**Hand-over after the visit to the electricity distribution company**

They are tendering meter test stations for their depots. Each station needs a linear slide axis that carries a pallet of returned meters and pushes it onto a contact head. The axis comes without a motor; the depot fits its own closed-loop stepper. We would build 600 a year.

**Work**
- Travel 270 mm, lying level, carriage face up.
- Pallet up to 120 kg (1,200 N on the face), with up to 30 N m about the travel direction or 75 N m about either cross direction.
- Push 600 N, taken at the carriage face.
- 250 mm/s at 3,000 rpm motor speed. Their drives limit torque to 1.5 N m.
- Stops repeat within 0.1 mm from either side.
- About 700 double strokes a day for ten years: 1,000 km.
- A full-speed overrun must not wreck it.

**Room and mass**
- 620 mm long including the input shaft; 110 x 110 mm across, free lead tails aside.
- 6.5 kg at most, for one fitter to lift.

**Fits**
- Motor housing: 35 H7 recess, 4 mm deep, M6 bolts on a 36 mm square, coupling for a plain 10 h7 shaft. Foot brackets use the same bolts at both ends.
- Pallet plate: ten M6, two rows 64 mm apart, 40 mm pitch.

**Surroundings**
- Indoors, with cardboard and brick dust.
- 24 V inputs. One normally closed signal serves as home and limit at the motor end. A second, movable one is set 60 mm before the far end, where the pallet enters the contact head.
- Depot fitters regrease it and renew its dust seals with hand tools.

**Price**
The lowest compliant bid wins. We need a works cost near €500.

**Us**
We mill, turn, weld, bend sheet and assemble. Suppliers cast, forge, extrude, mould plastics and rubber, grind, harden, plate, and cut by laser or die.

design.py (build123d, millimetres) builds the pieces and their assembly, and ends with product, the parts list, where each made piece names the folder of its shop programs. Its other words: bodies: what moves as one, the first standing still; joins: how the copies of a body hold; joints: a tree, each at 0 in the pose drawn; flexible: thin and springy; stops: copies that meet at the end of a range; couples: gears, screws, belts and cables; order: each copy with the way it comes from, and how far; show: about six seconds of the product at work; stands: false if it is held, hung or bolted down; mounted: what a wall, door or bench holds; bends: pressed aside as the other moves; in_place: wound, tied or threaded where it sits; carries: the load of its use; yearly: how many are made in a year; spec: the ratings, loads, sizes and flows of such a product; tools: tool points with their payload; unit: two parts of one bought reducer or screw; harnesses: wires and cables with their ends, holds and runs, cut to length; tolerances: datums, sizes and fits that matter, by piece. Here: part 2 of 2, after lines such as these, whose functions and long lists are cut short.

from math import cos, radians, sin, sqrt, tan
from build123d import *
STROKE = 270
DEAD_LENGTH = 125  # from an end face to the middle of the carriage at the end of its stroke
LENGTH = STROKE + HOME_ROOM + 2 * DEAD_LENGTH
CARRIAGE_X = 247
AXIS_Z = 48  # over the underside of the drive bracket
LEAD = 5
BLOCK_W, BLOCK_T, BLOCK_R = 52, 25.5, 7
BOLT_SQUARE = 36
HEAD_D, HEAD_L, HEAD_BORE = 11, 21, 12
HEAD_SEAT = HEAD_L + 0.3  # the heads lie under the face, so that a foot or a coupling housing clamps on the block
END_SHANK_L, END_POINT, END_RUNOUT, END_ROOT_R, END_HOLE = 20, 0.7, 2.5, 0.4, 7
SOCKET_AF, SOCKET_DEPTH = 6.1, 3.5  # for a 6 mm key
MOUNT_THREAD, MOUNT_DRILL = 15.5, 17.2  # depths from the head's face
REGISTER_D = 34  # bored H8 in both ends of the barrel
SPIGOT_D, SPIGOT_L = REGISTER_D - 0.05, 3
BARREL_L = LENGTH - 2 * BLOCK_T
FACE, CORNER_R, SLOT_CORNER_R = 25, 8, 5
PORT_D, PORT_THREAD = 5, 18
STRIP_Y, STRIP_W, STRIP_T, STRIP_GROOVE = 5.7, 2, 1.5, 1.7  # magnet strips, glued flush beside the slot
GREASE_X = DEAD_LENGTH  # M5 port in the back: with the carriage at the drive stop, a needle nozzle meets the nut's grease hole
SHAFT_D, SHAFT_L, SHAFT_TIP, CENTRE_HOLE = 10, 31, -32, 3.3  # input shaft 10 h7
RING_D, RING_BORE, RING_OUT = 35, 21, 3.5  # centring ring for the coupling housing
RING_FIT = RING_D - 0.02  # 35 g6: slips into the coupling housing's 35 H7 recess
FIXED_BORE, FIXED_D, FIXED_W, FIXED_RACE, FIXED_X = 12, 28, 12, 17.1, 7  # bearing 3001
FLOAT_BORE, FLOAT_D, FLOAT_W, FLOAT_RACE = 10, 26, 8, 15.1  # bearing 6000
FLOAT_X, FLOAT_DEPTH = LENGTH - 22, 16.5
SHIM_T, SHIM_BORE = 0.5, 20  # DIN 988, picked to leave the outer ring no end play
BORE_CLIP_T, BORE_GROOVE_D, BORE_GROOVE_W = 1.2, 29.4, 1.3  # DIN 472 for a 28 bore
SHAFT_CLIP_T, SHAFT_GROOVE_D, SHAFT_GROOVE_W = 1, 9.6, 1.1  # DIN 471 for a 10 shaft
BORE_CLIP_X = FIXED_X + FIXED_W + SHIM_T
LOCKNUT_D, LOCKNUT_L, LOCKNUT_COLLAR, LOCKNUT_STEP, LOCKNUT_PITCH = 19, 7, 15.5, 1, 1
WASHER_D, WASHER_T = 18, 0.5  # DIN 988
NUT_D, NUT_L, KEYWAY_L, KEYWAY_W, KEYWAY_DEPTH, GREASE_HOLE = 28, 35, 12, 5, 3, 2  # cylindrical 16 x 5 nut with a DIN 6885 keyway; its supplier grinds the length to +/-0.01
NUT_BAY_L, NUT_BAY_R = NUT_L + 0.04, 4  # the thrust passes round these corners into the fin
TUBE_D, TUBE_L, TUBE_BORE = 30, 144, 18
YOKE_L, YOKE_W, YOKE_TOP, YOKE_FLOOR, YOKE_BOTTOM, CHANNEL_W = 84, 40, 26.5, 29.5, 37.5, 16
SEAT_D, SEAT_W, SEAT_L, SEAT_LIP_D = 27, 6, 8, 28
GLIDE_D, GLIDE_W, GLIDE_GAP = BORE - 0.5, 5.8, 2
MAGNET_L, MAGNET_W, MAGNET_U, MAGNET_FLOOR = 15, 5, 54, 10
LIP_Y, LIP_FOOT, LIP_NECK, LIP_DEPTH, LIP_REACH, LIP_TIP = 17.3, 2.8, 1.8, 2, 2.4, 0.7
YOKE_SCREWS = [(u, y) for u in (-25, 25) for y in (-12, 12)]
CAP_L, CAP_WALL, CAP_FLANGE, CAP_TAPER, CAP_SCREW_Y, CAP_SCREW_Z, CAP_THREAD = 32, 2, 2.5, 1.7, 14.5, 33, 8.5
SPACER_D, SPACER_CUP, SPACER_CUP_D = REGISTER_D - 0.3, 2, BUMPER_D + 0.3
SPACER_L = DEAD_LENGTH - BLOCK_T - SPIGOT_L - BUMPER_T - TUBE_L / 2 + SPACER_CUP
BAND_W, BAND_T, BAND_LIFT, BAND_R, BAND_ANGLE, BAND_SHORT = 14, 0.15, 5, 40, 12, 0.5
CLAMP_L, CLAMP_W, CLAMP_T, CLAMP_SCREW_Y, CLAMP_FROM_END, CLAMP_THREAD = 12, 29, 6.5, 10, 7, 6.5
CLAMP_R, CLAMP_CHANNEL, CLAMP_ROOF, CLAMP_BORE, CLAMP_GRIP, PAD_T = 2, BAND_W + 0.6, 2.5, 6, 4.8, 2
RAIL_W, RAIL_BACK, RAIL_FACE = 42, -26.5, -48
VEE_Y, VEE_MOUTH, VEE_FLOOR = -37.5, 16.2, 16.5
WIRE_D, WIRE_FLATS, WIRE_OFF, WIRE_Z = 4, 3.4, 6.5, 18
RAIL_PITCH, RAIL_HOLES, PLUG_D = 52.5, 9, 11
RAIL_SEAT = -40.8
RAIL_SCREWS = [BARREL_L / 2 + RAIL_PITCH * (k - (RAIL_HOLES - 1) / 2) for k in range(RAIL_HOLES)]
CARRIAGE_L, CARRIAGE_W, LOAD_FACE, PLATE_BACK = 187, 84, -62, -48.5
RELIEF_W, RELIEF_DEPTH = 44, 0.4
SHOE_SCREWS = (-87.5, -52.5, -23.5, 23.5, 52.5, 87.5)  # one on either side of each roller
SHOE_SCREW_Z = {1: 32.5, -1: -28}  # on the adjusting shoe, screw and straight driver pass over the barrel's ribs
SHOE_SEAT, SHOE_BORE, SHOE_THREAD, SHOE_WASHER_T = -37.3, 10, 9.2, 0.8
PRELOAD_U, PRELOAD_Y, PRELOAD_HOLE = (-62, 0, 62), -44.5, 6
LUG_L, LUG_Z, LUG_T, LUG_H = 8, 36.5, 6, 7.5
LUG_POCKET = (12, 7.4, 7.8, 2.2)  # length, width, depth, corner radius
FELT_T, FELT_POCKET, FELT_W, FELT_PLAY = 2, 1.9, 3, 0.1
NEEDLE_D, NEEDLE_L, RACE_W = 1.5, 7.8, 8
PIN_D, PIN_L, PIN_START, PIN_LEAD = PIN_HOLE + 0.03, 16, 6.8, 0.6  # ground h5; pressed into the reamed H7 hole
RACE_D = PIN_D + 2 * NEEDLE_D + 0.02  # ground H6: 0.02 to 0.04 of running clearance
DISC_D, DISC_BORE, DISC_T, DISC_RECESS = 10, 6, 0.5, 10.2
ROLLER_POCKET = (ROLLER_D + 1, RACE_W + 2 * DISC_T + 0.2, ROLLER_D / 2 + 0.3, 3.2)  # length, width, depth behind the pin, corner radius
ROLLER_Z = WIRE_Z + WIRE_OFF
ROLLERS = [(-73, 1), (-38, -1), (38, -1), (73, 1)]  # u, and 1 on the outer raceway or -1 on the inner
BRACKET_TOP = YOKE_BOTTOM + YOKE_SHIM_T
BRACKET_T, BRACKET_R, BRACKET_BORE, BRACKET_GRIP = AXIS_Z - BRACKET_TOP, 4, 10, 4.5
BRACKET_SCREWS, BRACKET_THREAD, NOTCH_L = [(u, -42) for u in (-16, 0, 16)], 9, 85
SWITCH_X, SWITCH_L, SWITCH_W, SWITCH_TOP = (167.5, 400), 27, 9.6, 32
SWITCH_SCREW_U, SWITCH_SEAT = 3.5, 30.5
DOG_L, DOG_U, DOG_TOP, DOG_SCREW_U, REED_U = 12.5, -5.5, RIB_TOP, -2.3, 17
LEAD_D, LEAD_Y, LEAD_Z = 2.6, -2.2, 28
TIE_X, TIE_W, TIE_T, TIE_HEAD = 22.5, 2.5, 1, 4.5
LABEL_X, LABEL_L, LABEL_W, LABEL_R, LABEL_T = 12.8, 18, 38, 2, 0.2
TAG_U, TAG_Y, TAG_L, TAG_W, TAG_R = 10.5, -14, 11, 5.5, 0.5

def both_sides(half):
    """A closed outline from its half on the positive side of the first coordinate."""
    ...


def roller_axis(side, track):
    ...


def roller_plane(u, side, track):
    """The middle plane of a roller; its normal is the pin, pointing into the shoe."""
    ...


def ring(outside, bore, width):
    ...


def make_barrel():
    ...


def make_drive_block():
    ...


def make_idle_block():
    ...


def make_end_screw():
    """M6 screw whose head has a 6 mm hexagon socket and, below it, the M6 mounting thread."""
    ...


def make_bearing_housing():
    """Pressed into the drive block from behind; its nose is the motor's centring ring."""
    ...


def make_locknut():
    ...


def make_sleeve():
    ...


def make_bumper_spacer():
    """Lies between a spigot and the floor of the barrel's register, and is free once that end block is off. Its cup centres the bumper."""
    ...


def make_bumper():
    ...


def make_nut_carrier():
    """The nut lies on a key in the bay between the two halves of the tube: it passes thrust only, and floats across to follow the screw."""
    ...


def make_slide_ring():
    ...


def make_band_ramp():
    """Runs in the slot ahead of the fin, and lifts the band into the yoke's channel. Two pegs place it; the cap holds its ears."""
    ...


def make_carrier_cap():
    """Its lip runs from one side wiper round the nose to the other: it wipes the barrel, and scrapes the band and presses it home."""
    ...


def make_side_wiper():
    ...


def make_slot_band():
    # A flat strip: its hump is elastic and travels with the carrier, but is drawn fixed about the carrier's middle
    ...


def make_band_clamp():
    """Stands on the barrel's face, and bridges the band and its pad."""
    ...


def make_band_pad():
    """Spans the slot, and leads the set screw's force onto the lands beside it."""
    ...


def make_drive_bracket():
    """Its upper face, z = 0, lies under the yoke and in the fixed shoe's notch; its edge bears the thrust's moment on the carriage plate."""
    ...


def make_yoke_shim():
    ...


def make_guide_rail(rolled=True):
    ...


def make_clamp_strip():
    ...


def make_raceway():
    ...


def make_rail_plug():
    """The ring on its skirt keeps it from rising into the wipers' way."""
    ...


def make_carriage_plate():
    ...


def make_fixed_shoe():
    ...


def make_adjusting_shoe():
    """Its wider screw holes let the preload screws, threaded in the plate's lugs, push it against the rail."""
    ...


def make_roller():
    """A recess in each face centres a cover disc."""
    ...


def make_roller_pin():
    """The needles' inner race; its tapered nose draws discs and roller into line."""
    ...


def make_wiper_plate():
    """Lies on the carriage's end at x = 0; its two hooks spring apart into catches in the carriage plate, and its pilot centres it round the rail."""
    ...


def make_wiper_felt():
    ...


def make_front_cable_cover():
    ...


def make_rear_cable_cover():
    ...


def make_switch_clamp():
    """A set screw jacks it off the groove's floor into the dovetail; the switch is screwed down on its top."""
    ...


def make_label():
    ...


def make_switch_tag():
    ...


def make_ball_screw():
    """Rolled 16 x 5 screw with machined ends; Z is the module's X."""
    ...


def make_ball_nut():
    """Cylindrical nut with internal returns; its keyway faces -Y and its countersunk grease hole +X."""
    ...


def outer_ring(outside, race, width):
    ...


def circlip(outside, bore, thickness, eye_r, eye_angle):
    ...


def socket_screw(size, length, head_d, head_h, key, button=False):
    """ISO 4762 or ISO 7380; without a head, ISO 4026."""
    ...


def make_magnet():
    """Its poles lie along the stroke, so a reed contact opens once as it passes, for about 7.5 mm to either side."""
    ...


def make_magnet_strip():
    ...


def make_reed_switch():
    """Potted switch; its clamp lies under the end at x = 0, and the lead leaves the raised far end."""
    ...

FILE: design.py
def make_cable_tie():
    """Drawn tight round the drive block and over both leads."""
    half, over = BLOCK_W / 2, BLOCK_W / 2 + LEAD_D + 0.1
    flat = half - BLOCK_R
    with BuildSketch() as inside:
        RectangleRounded(BLOCK_W, BLOCK_W, BLOCK_R)
        Polygon(*both_sides([(flat, half), (1.5 * LEAD_D, over)]), align=None)
    with BuildPart() as tie:
        with BuildSketch(Plane.YZ):
            RectangleRounded(BLOCK_W + 2 * TIE_T, BLOCK_W + 2 * TIE_T, BLOCK_R + TIE_T)
            Polygon(*both_sides([(flat, half + TIE_T), (1.5 * LEAD_D, over + TIE_T)]), align=None)
        extrude(amount=TIE_W)
        with Locations(Location((TIE_W / 2, -flat, half + 1.8), (18, 0, 0))):
            Box(TIE_HEAD, TIE_HEAD, TIE_HEAD)
        extrude(Plane.YZ * inside.sketch, amount=TIE_HEAD, both=True, mode=Mode.SUBTRACT)
    return tie.part


# Places

def heading(x, y, z):
    """A direction of the module in the product's frame, where the screw points along +y and the load face along +x."""
    return [-y, x, z]


def point(x, y=0, z=0):
    return heading(x, y, AXIS_Z + z)


def on_axis(x, y=0, z=0):
    return Pos(*point(x, y, z)) * Rot(0, 0, 90)


def along_x(x, way=1, y=0, z=0):
    """Lays a piece's Z along +X or -X, with its Y upward."""
    return on_axis(x, y, z) * Plane((0, 0, 0), x_dir=(0, way, 0), z_dir=(way, 0, 0)).location


def copies(name, *numbers):
    return [f"{name}-{n}" for n in numbers]


def every(name, count):
    return copies(name, *range(1, count + 1))


FLIP, TURN_ROUND, END_FOR_END = Rot(180, 0, 0), Rot(0, 0, 180), Rot(0, 180, 0)
TO_GUIDE, TO_BARREL = Rot(90, 0, 0), Rot(-90, 0, 0)  # a piece's Z toward -Y, toward +Y
CLAMP_X = (BLOCK_T + CLAMP_FROM_END, LENGTH - BLOCK_T - CLAMP_FROM_END)
ALL_ROLLERS = [(u, side, track) for side in (1, -1) for u, track in ROLLERS]
RACEWAYS = [(side, track) for side in (1, -1) for track in (1, -1)]
TRAVEL = [DEAD_LENGTH - CARRIAGE_X, LENGTH - DEAD_LENGTH - CARRIAGE_X]

if __name__ == "__main__":
    barrel, carriage = on_axis(BLOCK_T), on_axis(CARRIAGE_X)
    corners = [(a * BOLT_SQUARE / 2, b * BOLT_SQUARE / 2) for a in (1, -1) for b in (1, -1)]
    yoke_ends = [carriage * turn * Pos(YOKE_L / 2, 0, 0) for turn in (TURN_ROUND, Rot())]
    carriage_ends = [carriage * turn * Pos(CARRIAGE_L / 2, 0, 0) for turn in (END_FOR_END, Rot())]
    clamps = [on_axis(x, 0, -FACE) * FLIP for x in CLAMP_X]
    rollers = [carriage * roller_plane(*roller).location for roller in ALL_ROLLERS]
    rail_holes = [barrel * Pos(x, RAIL_SEAT, 0) * TO_GUIDE for x in RAIL_SCREWS]
    stops = [along_x(BLOCK_T + SPIGOT_L), along_x(LENGTH - BLOCK_T - SPIGOT_L, -1)]
    shoe_holes = [carriage * Pos(u, SHOE_SEAT, SHOE_SCREW_Z[side]) * TO_BARREL for side in (1, -1) for u in SHOE_SCREWS]

    end_screw, spacer, bumper, magnet_strip = make_end_screw(), make_bumper_spacer(), make_bumper(), make_magnet_strip()
    slide_ring, ramp, cap, side_wiper = make_slide_ring(), make_band_ramp(), make_carrier_cap(), make_side_wiper()
    band_clamp, band_pad, raceway, plug = make_band_clamp(), make_band_pad(), make_raceway(), make_rail_plug()
    roller, pin, tag = make_roller(), make_roller_pin(), make_switch_tag()
    disc, needles = ring(DISC_D, DISC_BORE, DISC_T), ring(RACE_D, RACE_D - 2 * NEEDLE_D, NEEDLE_L)
    wiper, felt, switch, dog = make_wiper_plate(), make_wiper_felt(), make_reed_switch(), make_switch_clamp()
    m2x5, m3x10 = socket_screw(2, 5, 3.8, 2, 1.5), socket_screw(3, 10, 5.7, 1.65, 2, button=True)
    m4x20, m5x12, m5x16 = socket_screw(4, 20, 7, 4, 3), socket_screw(5, 12, 8.5, 5, 4), socket_screw(5, 16, 8.5, 5, 4)
    set_m3x4, set_m4x8 = socket_screw(3, 4, 0, 0, 1.5), socket_screw(4, 8, 0, 0, 2)
    m5x8 = socket_screw(5, 8, 9.5, 2.75, 3, button=True)
    washer_m4, washer_m5 = ring(9, 4.3, SHOE_WASHER_T), ring(10, 5.3, 1)

    assembly = Compound(children=[
        barrel * make_barrel(),  # Barrel-1
        along_x(0) * make_drive_block(),  # Drive block-1
        along_x(LENGTH, -1) * make_idle_block(),  # Idle block-1
        *[along_x(x, way, y, z) * end_screw for x, way in ((HEAD_SEAT, -1), (LENGTH - HEAD_SEAT, 1)) for y, z in corners],  # End screw
        along_x(0) * make_bearing_housing(),  # Bearing housing-1
        along_x(0) * make_ball_screw(),  # Ball screw-1
        along_x(FIXED_X) * outer_ring(FIXED_D, FIXED_RACE, FIXED_W),  # Fixed bearing outer ring-1
        along_x(FIXED_X) * ring(FIXED_RACE, FIXED_BORE, FIXED_W),  # Fixed bearing inner ring-1
        along_x(FIXED_X + FIXED_W) * ring(FIXED_D - 0.1, SHIM_BORE, SHIM_T),  # Bearing shim-1
        along_x(BORE_CLIP_X) * circlip(BORE_GROOVE_D, 24.4, BORE_CLIP_T, 12, 20),  # Bore retaining ring-1
        along_x(FIXED_X + FIXED_W) * make_sleeve(),  # Sleeve-1
        along_x(FIXED_X, -1) * ring(WASHER_D, FIXED_BORE + 0.1, WASHER_T),  # Locknut washer-1
        along_x(FIXED_X - WASHER_T, -1) * Rot(0, 0, 35) * make_locknut(),  # Locknut-1
        along_x(FLOAT_X) * outer_ring(FLOAT_D, FLOAT_RACE, FLOAT_W),  # Floating bearing outer ring-1
        along_x(FLOAT_X) * ring(FLOAT_RACE, FLOAT_BORE, FLOAT_W),  # Floating bearing inner ring-1
        along_x(FLOAT_X + FLOAT_W) * circlip(12.8, SHAFT_GROOVE_D, SHAFT_CLIP_T, 6.6, 18),  # Shaft retaining ring-1
        *[place * spacer for place in stops],  # Bumper spacer
        *[place * Pos(0, 0, SPACER_L - SPACER_CUP) * bumper for place in stops],  # Bumper
        on_axis(GREASE_X, FACE) * TO_BARREL * m5x8,  # Grease port screw-1
        carriage * make_nut_carrier(),  # Nut carrier-1
        along_x(CARRIAGE_X) * make_ball_nut(),  # Ball nut-1
        *[along_x(CARRIAGE_X + way * ((TUBE_L + SEAT_W + GLIDE_W) / 2 - SEAT_L), -way) * slide_ring for way in (-1, 1)],  # Slide ring
        carriage * Pos(MAGNET_U, 0, MAGNET_FLOOR) * make_magnet(),  # Switch magnet-1
        *[end * ramp for end in yoke_ends],  # Band ramp
        *[end * cap for end in yoke_ends],  # Carrier cap
        *[end * Pos(CAP_FLANGE, y, -CAP_SCREW_Z) * Rot(0, 90, 0) * m3x10 for end in yoke_ends for y in (-CAP_SCREW_Y, CAP_SCREW_Y)],  # Cap screw
        *[carriage * turn * Pos(-YOKE_L / 2, LIP_Y, -YOKE_TOP) * side_wiper for turn in (TURN_ROUND, Rot())],  # Side wiper
        *[barrel * Pos(BAND_SHORT, y, -FACE) * magnet_strip for y in (-STRIP_Y, STRIP_Y)],  # Magnet strip
        carriage * make_slot_band(),  # Slot band-1
        *[place * band_clamp for place in clamps],  # Band clamp
        *[place * Pos(0, 0, BAND_T) * band_pad for place in clamps],  # Band pad
        *[place * Pos(0, y, CLAMP_GRIP) * m3x10 for place in clamps for y in (-CLAMP_SCREW_Y, CLAMP_SCREW_Y)],  # Clamp screw
        *[place * Pos(0, 0, BAND_T + PAD_T + 4) * set_m3x4 for place in clamps],  # Band set screw
        barrel * make_guide_rail(),  # Guide rail-1
        barrel * TO_GUIDE * make_clamp_strip(),  # Clamp strip-1
        *[barrel * Pos(0, VEE_Y - track * WIRE_OFF, side * WIRE_Z) * Rot(-45 * side * track, 0, 0) * raceway for side, track in RACEWAYS],  # Raceway
        *[place * washer_m5 for place in rail_holes],  # Rail washer
        *[place * Pos(0, 0, 1) * m5x16 for place in rail_holes],  # Rail screw
        *[place * Pos(0, 0, RAIL_SEAT - RAIL_FACE) * plug for place in rail_holes],  # Rail plug
        carriage * make_carriage_plate(),  # Carriage plate-1
        carriage * make_adjusting_shoe(),  # Adjusting shoe-1
        carriage * make_fixed_shoe(),  # Fixed shoe-1
        *[place * washer_m4 for place in shoe_holes],  # Shoe washer
        *[place * Pos(0, 0, SHOE_WASHER_T) * m4x20 for place in shoe_holes],  # Shoe screw
        *[carriage * Pos(u, PRELOAD_Y, LUG_Z - LUG_POCKET[1] / 2 + 8) * set_m4x8 for u in PRELOAD_U],  # Preload screw
        *[place * roller for place in rollers],  # Roller
        *[place * Pos(0, 0, -NEEDLE_L / 2) * needles for place in rollers],  # Needle bearing
        *[place * Pos(0, 0, -PIN_START) * pin for place in rollers],  # Roller pin
        *[place * turn * Pos(0, 0, ROLLER_POCKET[1] / 2 - DISC_T) * disc for place in rollers for turn in (Rot(), FLIP)],  # Cover disc
        *[end * wiper for end in carriage_ends],  # Wiper plate
        *[end * Plane.YZ.offset(FELT_POCKET - FELT_T).location * felt for end in carriage_ends],  # Wiper felt
        carriage * Pos(0, 0, -BRACKET_TOP) * make_yoke_shim(),  # Yoke shim-1
        carriage * Pos(0, 0, -BRACKET_TOP) * make_drive_bracket(),  # Drive bracket-1
        *[carriage * Pos(u, y, -BRACKET_TOP - BRACKET_GRIP) * FLIP * m5x12 for u, y in YOKE_SCREWS + BRACKET_SCREWS],  # Bracket screw
        *[on_axis(x) * switch for x in SWITCH_X],  # Reed switch
        *[on_axis(x + DOG_U) * dog for x in SWITCH_X],  # Switch clamp
        *[on_axis(x + DOG_SCREW_U, 0, FACE + 4) * set_m3x4 for x in SWITCH_X],  # Switch set screw
        *[on_axis(x + SWITCH_SCREW_U, 0, SWITCH_SEAT) * m2x5 for x in SWITCH_X],  # Switch screw
        on_axis(BLOCK_T + 0.25) * make_front_cable_cover(),  # Front cable cover-1
        on_axis(SWITCH_X[0] + SWITCH_L + 0.25) * make_rear_cable_cover(),  # Rear cable cover-1
        on_axis(TIE_X) * make_cable_tie(),  # Cable tie-1
        on_axis(LABEL_X, 0, BLOCK_W / 2) * make_label(),  # Label-1
        *[on_axis(x + TAG_U, TAG_Y, FACE) * tag for x in SWITCH_X],  # Switch tag
    ])


def made(folder, material, finish, **more):
    return {"folder": folder, "material": material, "finish": finish, **more}


def thread(male, d, pitch, start, end):
    return {"male": male, "d": d, "pitch": pitch, "from": start, "to": end}


def put(names, way, travel):
    return {"put": [names] if isinstance(names, str) else names, "from": heading(*way), "travel": travel}


def group(name, first, *steps):
    return {"group": name, "steps": [{"put": [first] if isinstance(first, str) else first}, *steps]}


def roller_steps(side):
    """Stiff grease keeps the needles in the bore and the discs in their recesses. The roller, gripped by its rim, is nested in its pocket, and the pin pressed through."""
    steps = []
    for n, (_, its_side, track) in enumerate(ALL_ROLLERS, 1):
        if its_side == side:
            axis = roller_axis(side, track)
            steps += [group(f"roller {n}", f"Roller-{n}", put(f"Needle bearing-{n}", axis, 12),
                            put(f"Cover disc-{2 * n - 1}", axis, 5), put(f"Cover disc-{2 * n}", -axis, 5)),
                      put(f"@roller {n}", -roller_axis(side, -track), 25),
                      put(f"Roller pin-{n}", -axis, 22)]
    return steps


def switch_lead(n, name, tie_y, laid, hanging, cores):
    """A switch's own lead: back under the covers, through the tie, then free to its stripped cores.
    laid, hanging and each core are a cut length and the points along its way."""
    def run(start, length, way, end):
        curve = Spline(*way)
        steps = round(curve.length / 3)
        return {"via": [start, length, *[point(*curve @ (k / steps)) for k in range(steps - 2)], end], "dressed": True}

    free = Spline(*hanging[1])
    nets = {"brown": "+24V", "blue": name.upper().replace(" ", "_")}
    return {
        "name": f"{name} lead", "after": f"Switch screw-{n}",
        "ends": {
            "switch": {"on": f"Reed switch-{n}", "by": "lead", "at": point(SWITCH_X[n - 1] + SWITCH_L, LEAD_Y, LEAD_Z), "out": heading(*IDLE_END)},
            "jacket": {"by": "strip", "at": point(*free @ 1), "along": heading(*free % 1)},
            **{colour: {"by": "open", "at": point(*way[-1]), "out": heading(*-(Spline(*way) % 1))} for colour, (_, way) in zip(nets, cores)}},
        "holds": {"tie": {"by": "Cable tie-1", "after": "Cable tie-1", "along": heading(*DRIVE_END),
                          "at": point(TIE_X + TIE_W / 2, tie_y, (BLOCK_W + LEAD_D + 0.1) / 2)}},
        "runs": [run("switch", *laid, "tie"), run("tie", *hanging, "jacket"),
                 *[run("jacket", *core, colour) for colour, core in zip(nets, cores)]],
        "cables": [{"kind": "2x0.14 black PUR sensor cable", "d": LEAD_D, "from": "switch", "to": "jacket",
                    "cores": [[net, str(pin), str(pin), colour, 0.01] for pin, (colour, net) in enumerate(nets.items(), 1)]}],
        "wires": [[net, f"jacket.{pin}", f"{colour}.1", f"0.14 mm2 {colour}", 0.01] for pin, (colour, net) in enumerate(nets.items(), 1)],
    }


PROFILE, PLATE, ACETAL, FREE_STEEL = "aluminium 6063-T6", "aluminium 6061-T6", "acetal (POM)", "free-cutting steel 11SMnPb30"
SPRING_STRIP, STAINLESS = "stainless spring steel 301", "stainless steel 304"
BOLT_STEEL, BEARING_STEEL = "alloy steel 42CrMo4", "bearing steel 100Cr6"
SILVER, BLACK, RED = "aluminium", "black anodised", "#e0231c plastic"
BALL_SCREW = "ball screw 16 x 5, rolled, machined ends, with keyed cylindrical nut 28 x 35, ground to length, preloaded by oversize balls"
THRUST_BEARING = "double-row angular contact ball bearing 3001-2RS, 12 x 28 x 12"
DRIVE_END, IDLE_END, ABOVE, BELOW, FRONT, BEHIND = (-1, 0, 0), (1, 0, 0), (0, 0, 1), (0, 0, -1), (0, -1, 0), (0, 1, 0)

product = {
    "name": "Rodless ball screw linear axis with roller guide, size 32",
    "yearly": 600,
    "pieces": {
        "Barrel": made("barrel", PROFILE, SILVER, threads=[
            thread(False, 6, 1, [x, a * BOLT_SQUARE / 2, b * BOLT_SQUARE / 2], [x + way * PORT_THREAD, a * BOLT_SQUARE / 2, b * BOLT_SQUARE / 2])
            for x, way in ((0, 1), (BARREL_L, -1)) for a in (1, -1) for b in (1, -1)]),
        "Drive block": made("drive_block", PLATE, BLACK),
        "Idle block": made("idle_block", PLATE, BLACK),
        "End screw": made("end_screw", BOLT_STEEL, "zinc steel", threads=[
            thread(True, 6, 1, [0, 0, -END_RUNOUT], [0, 0, -END_SHANK_L]),
            thread(False, 6, 1, [0, 0, HEAD_L - SOCKET_DEPTH], [0, 0, HEAD_L - MOUNT_THREAD])]),
        "Bearing housing": made("bearing_housing", PLATE, SILVER),
        "Ball screw": {"bought": BALL_SCREW, "material": "steel", "finish": "steel", "grams": 718, "threads": [
            thread(True, FIXED_BORE, LOCKNUT_PITCH, [0, 0, SHAFT_TIP + SHAFT_L], [0, 0, FIXED_X + 1])]},
        "Ball nut": {"bought": BALL_SCREW, "material": "steel", "finish": "steel", "grams": 100},
        "Fixed bearing outer ring": {"bought": THRUST_BEARING, "material": "steel", "finish": "steel", "grams": 22},
        "Fixed bearing inner ring": {"bought": THRUST_BEARING, "material": "steel", "finish": "steel", "grams": 10},
        "Floating bearing outer ring": {"bought": "BEARING 6000"},
        "Floating bearing inner ring": {"bought": "BEARING 6000"},
        "Bearing shim": {"bought": "shim ring DIN 988 20 x 28 x 0.5", "material": "steel", "finish": "steel"},
        "Locknut washer": {"bought": "shim ring DIN 988 12 x 18 x 0.5", "material": "steel", "finish": "steel"},
        "Bore retaining ring": {"bought": "circlip DIN 472 28 x 1.2", "material": "spring steel", "finish": "blackened steel", "flexible": True},
        "Shaft retaining ring": {"bought": "circlip DIN 471 10 x 1", "material": "spring steel", "finish": "blackened steel", "flexible": True},
        "Sleeve": made("sleeve", FREE_STEEL, "blackened steel"),
        "Locknut": made("locknut", FREE_STEEL, "zinc steel", threads=[thread(False, FIXED_BORE, LOCKNUT_PITCH, [0, 0, 0], [0, 0, LOCKNUT_L])]),
        "Bumper spacer": made("bumper_spacer", "PA6", "white plastic"),
        "Bumper": made("bumper", "rubber NBR", "black rubber"),
        "Nut carrier": made("nut_carrier", "aluminium 6082-T6", SILVER),
        "Grease port screw": {"bought": "ISO7380 M5x8"},
        "Slide ring": made("slide_ring", ACETAL, "white plastic"),
        "Switch magnet": {"bought": "NdFeB N42 bar magnet 15 x 5 x 5, poles at its ends", "material": "NdFeB", "finish": "chrome", "grams": 3},
        "Band ramp": made("band_ramp", ACETAL, "white plastic"),
        "Carrier cap": made("carrier_cap", "TPU", "black plastic"),
        "Cap screw": {"bought": "ISO7380 M3x10"},
        "Side wiper": made("side_wiper", "TPE", "black rubber"),
        "Magnet strip": {"bought": "bonded ferrite magnet strip 2 x 1.5", "material": "ferrite", "finish": "dark grey plastic", "grams": 5},
        "Slot band": made("slot_band", SPRING_STRIP, "stainless steel", flexible=True),
        "Band clamp": made("band_clamp", PLATE, BLACK),
        "Band pad": made("band_pad", STAINLESS, "stainless steel"),
        "Clamp screw": {"bought": "ISO7380 M3x10"},
        "Band set screw": {"bought": "ISO4026 M3x4"},
        "Guide rail": made("guide_rail", PROFILE, SILVER, set=True),
        "Clamp strip": made("clamp_strip", PLATE, SILVER),
        "Raceway": made("raceway", "spring steel", "steel"),
        "Rail washer": {"bought": "ISO7089 M5"},
        "Rail screw": {"bought": "ISO4762 M5x16"},
        "Rail plug": made("rail_plug", ACETAL, "#23262c plastic"),
        "Carriage plate": made("carriage_plate", PROFILE, SILVER),
        "Adjusting shoe": made("adjusting_shoe", PROFILE, SILVER),
        "Fixed shoe": made("fixed_shoe", PROFILE, SILVER),
        "Shoe washer": {"bought": "ISO7089 M4"},
        "Shoe screw": {"bought": "ISO4762 M4x20"},
        "Preload screw": {"bought": "ISO4026 M4x8"},
        "Roller": made("roller", BEARING_STEEL, "steel"),
        "Needle bearing": {"bought": "full-complement set of 15 needle rollers DIN 5402-3 1.5 x 7.8 G2", "material": "steel", "finish": "steel", "grams": 1.6},
        "Roller pin": made("roller_pin", BEARING_STEEL, "steel"),
        "Cover disc": {"bought": "hardened shim washer 6 x 10 x 0.5", "material": "spring steel", "finish": "steel"},
        "Wiper plate": made("wiper_plate", "PA6", "black plastic"),
        "Wiper felt": made("wiper_felt", "felt", "grey felt"),
        "Yoke shim": made("yoke_shim", STAINLESS, "stainless steel"),
        "Drive bracket": made("drive_bracket", PLATE, SILVER),
        "Bracket screw": {"bought": "ISO4762 M5x12"},
        "Reed switch": {"bought": "magnetic reed limit switch, normally closed, 24 V 5 W, with 2-core lead", "material": "PA6", "finish": "black plastic", "grams": 3},
        "Switch clamp": made("switch_clamp", PLATE, SILVER),
        "Switch set screw": {"bought": "ISO4026 M3x4"},
        "Switch screw": {"bought": "ISO4762 M2x5", "finish": "zinc steel"},
        "Front cable cover": made("front_cable_cover", "PVC", RED),
        "Rear cable cover": made("rear_cable_cover", "PVC", RED),
        "Cable tie": {"bought": "cable tie 2.5 wide", "material": "PA6", "finish": "black plastic", "flexible": True},
        "Label": made("label", "PET", "white plastic"),
        "Switch tag": made("switch_tag", "PET", "white plastic"),
    },
    "bodies": {
        "frame": ["Barrel-1"],
        "screw": ["Ball screw-1", "Fixed bearing inner ring-1", "Floating bearing inner ring-1", "Sleeve-1", "Locknut washer-1",
                  "Locknut-1", "Shaft retaining ring-1"],
        "carriage": ["Carriage plate-1", "Adjusting shoe-1", "Fixed shoe-1", *every("Shoe washer", 12), *every("Shoe screw", 12), *every("Preload screw", 3),
                     *every("Roller pin", 8), *every("Cover disc", 16), *every("Wiper plate", 2), *every("Wiper felt", 2),
                     "Yoke shim-1", "Drive bracket-1", *every("Bracket screw", 7), "Nut carrier-1", "Ball nut-1",
                     *every("Slide ring", 2), "Switch magnet-1", *every("Band ramp", 2), *every("Carrier cap", 2),
                     *every("Cap screw", 4), *every("Side wiper", 2)],
        **{f"roller {n}": [f"Roller-{n}", f"Needle bearing-{n}"] for n in range(1, 9)},
    },
    "joins": [
        ["Bearing housing-1", "Drive block-1", "press"],
        *[[f"Bumper-{n}", f"Bumper spacer-{n}", "glue"] for n in (1, 2)],
        ["Floating bearing inner ring-1", "Ball screw-1", "press"],
        ["Bore retaining ring-1", "Bearing housing-1", "snap"],
        ["Shaft retaining ring-1", "Ball screw-1", "snap"],
        ["Switch magnet-1", "Nut carrier-1", "glue"],
        *[[name, "Nut carrier-1", "snap"] for name in every("Slide ring", 2)],
        *[[name, "Barrel-1", "glue"] for name in every("Magnet strip", 2)],
        *[["Slot band-1", name, "magnet"] for name in every("Magnet strip", 2)],  # hard-rolled 301 is magnetic
        *[[name, "Guide rail-1", "crimp"] for name in every("Raceway", 4)],  # by the rolled lips
        *[[name, "Guide rail-1", "press"] for name in every("Rail plug", RAIL_HOLES)],  # driven flush, with the ring in its groove
        *[[f"Roller pin-{n}", "Adjusting shoe-1" if side > 0 else "Fixed shoe-1", "press"] for n, (_, side, _) in enumerate(ALL_ROLLERS, 1)],
        *[[name, "Carriage plate-1", "snap"] for name in every("Wiper plate", 2)],
        ["Front cable cover-1", "Barrel-1", "snap"],
        ["Rear cable cover-1", "Barrel-1", "snap"],
        ["Cable tie-1", "Drive block-1", "tie"],
        ["Label-1", "Drive block-1", "glue"],
        *[[name, "Barrel-1", "glue"] for name in every("Switch tag", 2)],
        ["Locknut-1", "Ball screw-1", "glue"],
        *[[name, "Nut carrier-1", "glue"] for name in (*every("Cap screw", 4), *every("Bracket screw", 4))],
        *[[name, "Fixed shoe-1", "glue"] for name in copies("Bracket screw", 5, 6, 7)],
        *[[name, "Carriage plate-1", "glue"] for name in (*every("Preload screw", 3), *every("Shoe screw", 12))],
        *[[name, "Barrel-1", "glue"] for name in every("End screw", 8)],
    ],
    # The axis is sold bare: the user's motor turns the input shaft, so there are no drives.
    "joints": [
        {"name": "stroke", "type": "slide", "on": "frame", "moves": "carriage", "at": point(CARRIAGE_X), "axis": heading(*IDLE_END), "range": TRAVEL},
        {"name": "input shaft", "type": "hinge", "on": "frame", "moves": "screw", "at": point(FIXED_X), "axis": heading(*DRIVE_END)},
        *[{"name": f"roller {n}", "type": "hinge", "on": "carriage", "moves": f"roller {n}",
           "at": point(CARRIAGE_X + u, VEE_Y, side * ROLLER_Z), "axis": heading(*roller_axis(side, track))}
          for n, (u, side, track) in enumerate(ALL_ROLLERS, 1)],
    ],
    "couples": [
        {"follows": "input shaft", "drive": "stroke", "ratio": 360 / LEAD, "between": ["Ball screw-1", "Ball nut-1"], "unit": True},
        *[{"follows": f"roller {n}", "drive": "stroke", "between": [f"Roller-{n}", f"Raceway-{RACEWAYS.index((side, track)) + 1}"], "friction": True}
          for n, (_, side, track) in enumerate(ALL_ROLLERS, 1)],
    ],
    "stops": [
        {"joint": "stroke", "at": TRAVEL[0], "between": ["Nut carrier-1", "Bumper-1"]},
        {"joint": "stroke", "at": TRAVEL[1], "between": ["Nut carrier-1", "Bumper-2"]},
    ],
    "bends": [["Slot band-1", name] for name in ("Nut carrier-1", *every("Band ramp", 2), *every("Carrier cap", 2))],
    # The host's 24 V rail feeds each reed contact by the brown core; the blue core returns to a 10 mA input.
    # As clamped, the end switch opens 60 mm before the other bumper, for 15 mm. Braking the rated load from full speed takes 6.3 mm.
    # Motor, brake, encoder and emergency stop belong to the host machine.
    "harnesses": [
        switch_lead(1, "Home switch", -1.4,
                    (199, [(198, -2.3, 28.2), (202.5, -0.5, 29), (204.3, 3.8, 30), (202.5, 8.1, 30.1), (198, 9.8, 30.2), (190, 8.3, 31.3),
                         (181, 6.6, 32.3), (170, 6.6, 31), (160, 2.5, 30.2), (148, -1.5, 29), (125, -1.5, 27.5), (85, -1.5, 27.3), (40, -1.4, 27.3)]),
                    (244, [(18, -2.5, 27.8), (12, -6, 28.7), (-1, -20, 28), (-8, -31, 17), (-12, -38, 0), (-19, -43, -15), (-35, -47, -29),
                         (-58, -45, -41), (-77, -38, -46), (-88, -30, -46.3), (-96, -15, -42), (-98, 5, -31), (-98, 20, -19), (-104, 33, -13)]),
                    [(29, [(-111, 38, -12.5), (-118, 38.5, -13.5), (-124, 36, -16), (-128, 33, -20)]),
                     (30, [(-111, 36.5, -14), (-118, 36.5, -16.5), (-124, 34, -20), (-128, 31, -25)])]),
        switch_lead(2, "End switch", 1.4,
                    (492, [(434, -2.2, 27.8), (443, -2.6, 27.2), (451, -3.2, 27.5), (457.8, -4.3, 30.3), (460.6, -5.5, 37), (457.8, -6.5, 43.7),
                         (451, -6.5, 46.5), (440, -3, 45.6), (429, 1.4, 43), (416, 5.8, 37.5), (404, 7, 31.6), (392, 3.5, 30.2), (375, 0, 29), (320, 0, 27), (300, 0, 27),
                         (235, 0, 28.5), (220, 3, 30.1), (209, 9.5, 30.2), (198, 12.7, 30.3), (187, 10.5, 32.3), (177, 9.7, 33.4),
                         (164, 8, 31), (152, 3.5, 30.2), (135, 1.5, 28.5), (85, 1.5, 27.3), (40, 1.4, 27.3)]),
                    (220, [(18, 1.6, 28), (11, 0.5, 29), (0, -7, 28.5), (-5, -16, 20), (-9, -28, 8), (-14, -35, -4), (-21, -40, -15),
                         (-37, -43, -27), (-58, -42, -38), (-77, -35, -43), (-88, -24, -43), (-93, -7, -36), (-93, 9, -26), (-92, 18, -15)]),
                    [(43, [(-93, 23, -9.5), (-98, 29, -10), (-108, 33, -16), (-120, 36, -24)]),
                     (42, [(-93, 24, -11.5), (-98, 32, -13.5), (-108, 37, -17), (-120, 40, -21)])]),
    ],
    "order": [
        {"put": ["Barrel-1"]},
        put(every("Magnet strip", 2), BELOW, 10),
        put("Clamp strip-1", DRIVE_END, LENGTH),
        put("Switch clamp-1", DRIVE_END, 160),
        put("Switch clamp-2", IDLE_END, 130),
        group("rail", "Guide rail-1",  # the wires are laid in the open grooves; one pass through the rolls seats them and closes the lips
              *[put(f"Raceway-{n}", roller_axis(side, -track), 5) for n, (side, track) in enumerate(RACEWAYS, 1)]),
        put("@rail", FRONT, 20),
        put(every("Rail washer", RAIL_HOLES), FRONT, 15),
        put(every("Rail screw", RAIL_HOLES), FRONT, 30),  # 3 N m, from the middle outward, with the rail pressed down on the upper rib
        put(every("Rail plug", RAIL_HOLES), FRONT, 10),
        group("carrier", "Nut carrier-1",
              put("Switch magnet-1", ABOVE, 10),
              put(["Slide ring-1", "Band ramp-1"], DRIVE_END, 40),
              put(["Slide ring-2", "Band ramp-2"], IDLE_END, 40),
              put(every("Side wiper", 2), DRIVE_END, 100),
              put("Ball nut-1", ABOVE, 32),  # on the mounting sleeve that it is delivered on
              put("Ball screw-1", DRIVE_END, 380)),  # wound into the nut, it pushes the sleeve out ahead of it
        put("@carrier", IDLE_END, LENGTH + 20),

        group("drive stop", "Bumper spacer-1", put("Bumper-1", IDLE_END, 10)),
        put("@drive stop", DRIVE_END, 95),
        put("Sleeve-1", DRIVE_END, 70),
        group("drive end", "Drive block-1",
              put("Bearing housing-1", IDLE_END, 35),
              put(["Fixed bearing outer ring-1", "Fixed bearing inner ring-1"], IDLE_END, 30),
              put("Bearing shim-1", IDLE_END, 20),
              put("Bore retaining ring-1", IDLE_END, 20),
              put("Label-1", ABOVE, 5)),
        put("@drive end", DRIVE_END, 115),
        put(copies("End screw", 1, 2, 3, 4), DRIVE_END, 45),  # 8 N m
        put("Locknut washer-1", DRIVE_END, 45),
        put("Locknut-1", DRIVE_END, 45),  # with a pin socket, while a collet holds the screw's idle journal
        group("idle stop", "Bumper spacer-2", put("Bumper-2", DRIVE_END, 10)),
        put("@idle stop", IDLE_END, 50),
        put(["Floating bearing outer ring-1", "Floating bearing inner ring-1"], IDLE_END, 20),
        put("Shaft retaining ring-1", IDLE_END, 10),
        put("Idle block-1", IDLE_END, 25),
        put(copies("End screw", 5, 6, 7, 8), IDLE_END, 45),  # 8 N m
        put("Grease port screw-1", BEHIND, 15),
        put("Slot band-1", BELOW, 20),
        *[{"put": [f"Carrier cap-{n}"], "path": [heading(3 * way, 0, 0), heading(0, 0, -20)]} for n, way in ((1, -1), (2, 1))],
        put(copies("Cap screw", 1, 2), DRIVE_END, 15),
        put(copies("Cap screw", 3, 4), IDLE_END, 15),
        put(every("Band pad", 2), BELOW, 10),
        put(every("Band clamp", 2), BELOW, 10),
        put(every("Clamp screw", 4), BELOW, 15),
        put(every("Band set screw", 2), BELOW, 10),
        group("adjusting shoe", "Adjusting shoe-1", *roller_steps(1)),
        group("fixed shoe", "Fixed shoe-1", *roller_steps(-1)),
        group("carriage", "Carriage plate-1",
              put("@fixed shoe", BEHIND, 30),
              put(every("Shoe washer", 12)[6:], BEHIND, 15),
              put(every("Shoe screw", 12)[6:], BEHIND, 35),  # 2.5 N m, with the shoe pressed against its rib
              put("@adjusting shoe", BEHIND, 30)),  # it lies slack on its lugs, with the load face down
        put("@carriage", DRIVE_END, 380),
        put(every("Preload screw", 3), ABOVE, 15),
        put(every("Shoe washer", 6), BEHIND, 15),
        put(every("Shoe screw", 6), BEHIND, 35),  # from over the barrel: snug while the preload screws take out the play, then 2.5 N m
        put("Wiper felt-1", DRIVE_END, 190),
        put("Wiper plate-1", DRIVE_END, 205),
        put("Wiper felt-2", IDLE_END, 210),
        put("Wiper plate-2", IDLE_END, 225),
        put("Yoke shim-1", BELOW, 15),  # picked to fill the measured gap
        put("Drive bracket-1", BELOW, 15),
        put(every("Bracket screw", 7), BELOW, 25),
        put(every("Switch tag", 2), ABOVE, 10),
        put(every("Switch set screw", 2), ABOVE, 10),
        put(every("Reed switch", 2), ABOVE, 15),
        put(every("Switch screw", 2), ABOVE, 10),
        put(["Front cable cover-1", "Rear cable cover-1"], ABOVE, 15),
        {"put": ["Cable tie-1"], "in_place": "tied"},
    ],
    "show": [
        {"move": {"stroke": TRAVEL[1]}, "seconds": 1.4},
        {"move": {"stroke": TRAVEL[0]}, "seconds": 2.2},
        {"move": {"stroke": SWITCH_X[0] + REED_U - MAGNET_U - CARRIAGE_X}, "seconds": 0.7},
        {"move": {"stroke": 70}, "seconds": 1.2},
        {"move": {"stroke": 0}, "seconds": 0.8},
    ],
    "tools": [{"on": "Carriage plate-1", "at": point(CARRIAGE_X, LOAD_FACE + RELIEF_DEPTH), "payload_kg": 120}],  # lying level; upright, the thrust sets the limit
    "carries": [{"on": ["Carriage plate-1"], "newtons": 1200}],  # with 30 N m in roll at most; or 75 N m in pitch or yaw
    "stands": False,
    "mounted": ["Drive block-1", "Idle block-1"],  # the user's foot brackets bolt into the end screws
    "tolerances": {
        "Bearing housing": {"features": [{"at": [RING_FIT / 2, 0, -RING_OUT / 2], "size": [-0.005, 0.011]}]},
        "Barrel": {"features": [{"at": [x, 0, REGISTER_D / 2], "size": "H8"} for x in (SPIGOT_L, BARREL_L - SPIGOT_L)]},
        "Nut carrier": {"features": [{"at": [way * NUT_BAY_L / 2, 0, NUT_D / 2 - 1], "place": 0.015} for way in (1, -1)]},
        "Roller": {"features": [{"at": [RACE_D / 2, 0, 0], "size": "H6", "ra": 0.2}]},
        "Roller pin": {"features": [{"at": [PIN_D / 2, 0, PIN_L / 2], "size": "h5", "ra": 0.2}]},
    },
    "spec": {
        "grams": 5750,
        "size": [90.5, LENGTH - SHAFT_TIP, 90],
        "volts": 24,
        "rpm": 3000,
        "work": [{"drive": "input shaft", "by": "motor", "out": "stroke", "travel": STROKE, "newtons": 600, "rated": 1500}],
        "loads": [{"on": "Carriage plate-1", "newtons": 1200, "way": heading(*BEHIND)}, {"joint": "stroke", "newtons": 600}],
        "mates": [["Drive block-1", "holes 36"], ["End screw-1", "M6"], ["Carriage plate-1", "M6"]],
    },
}
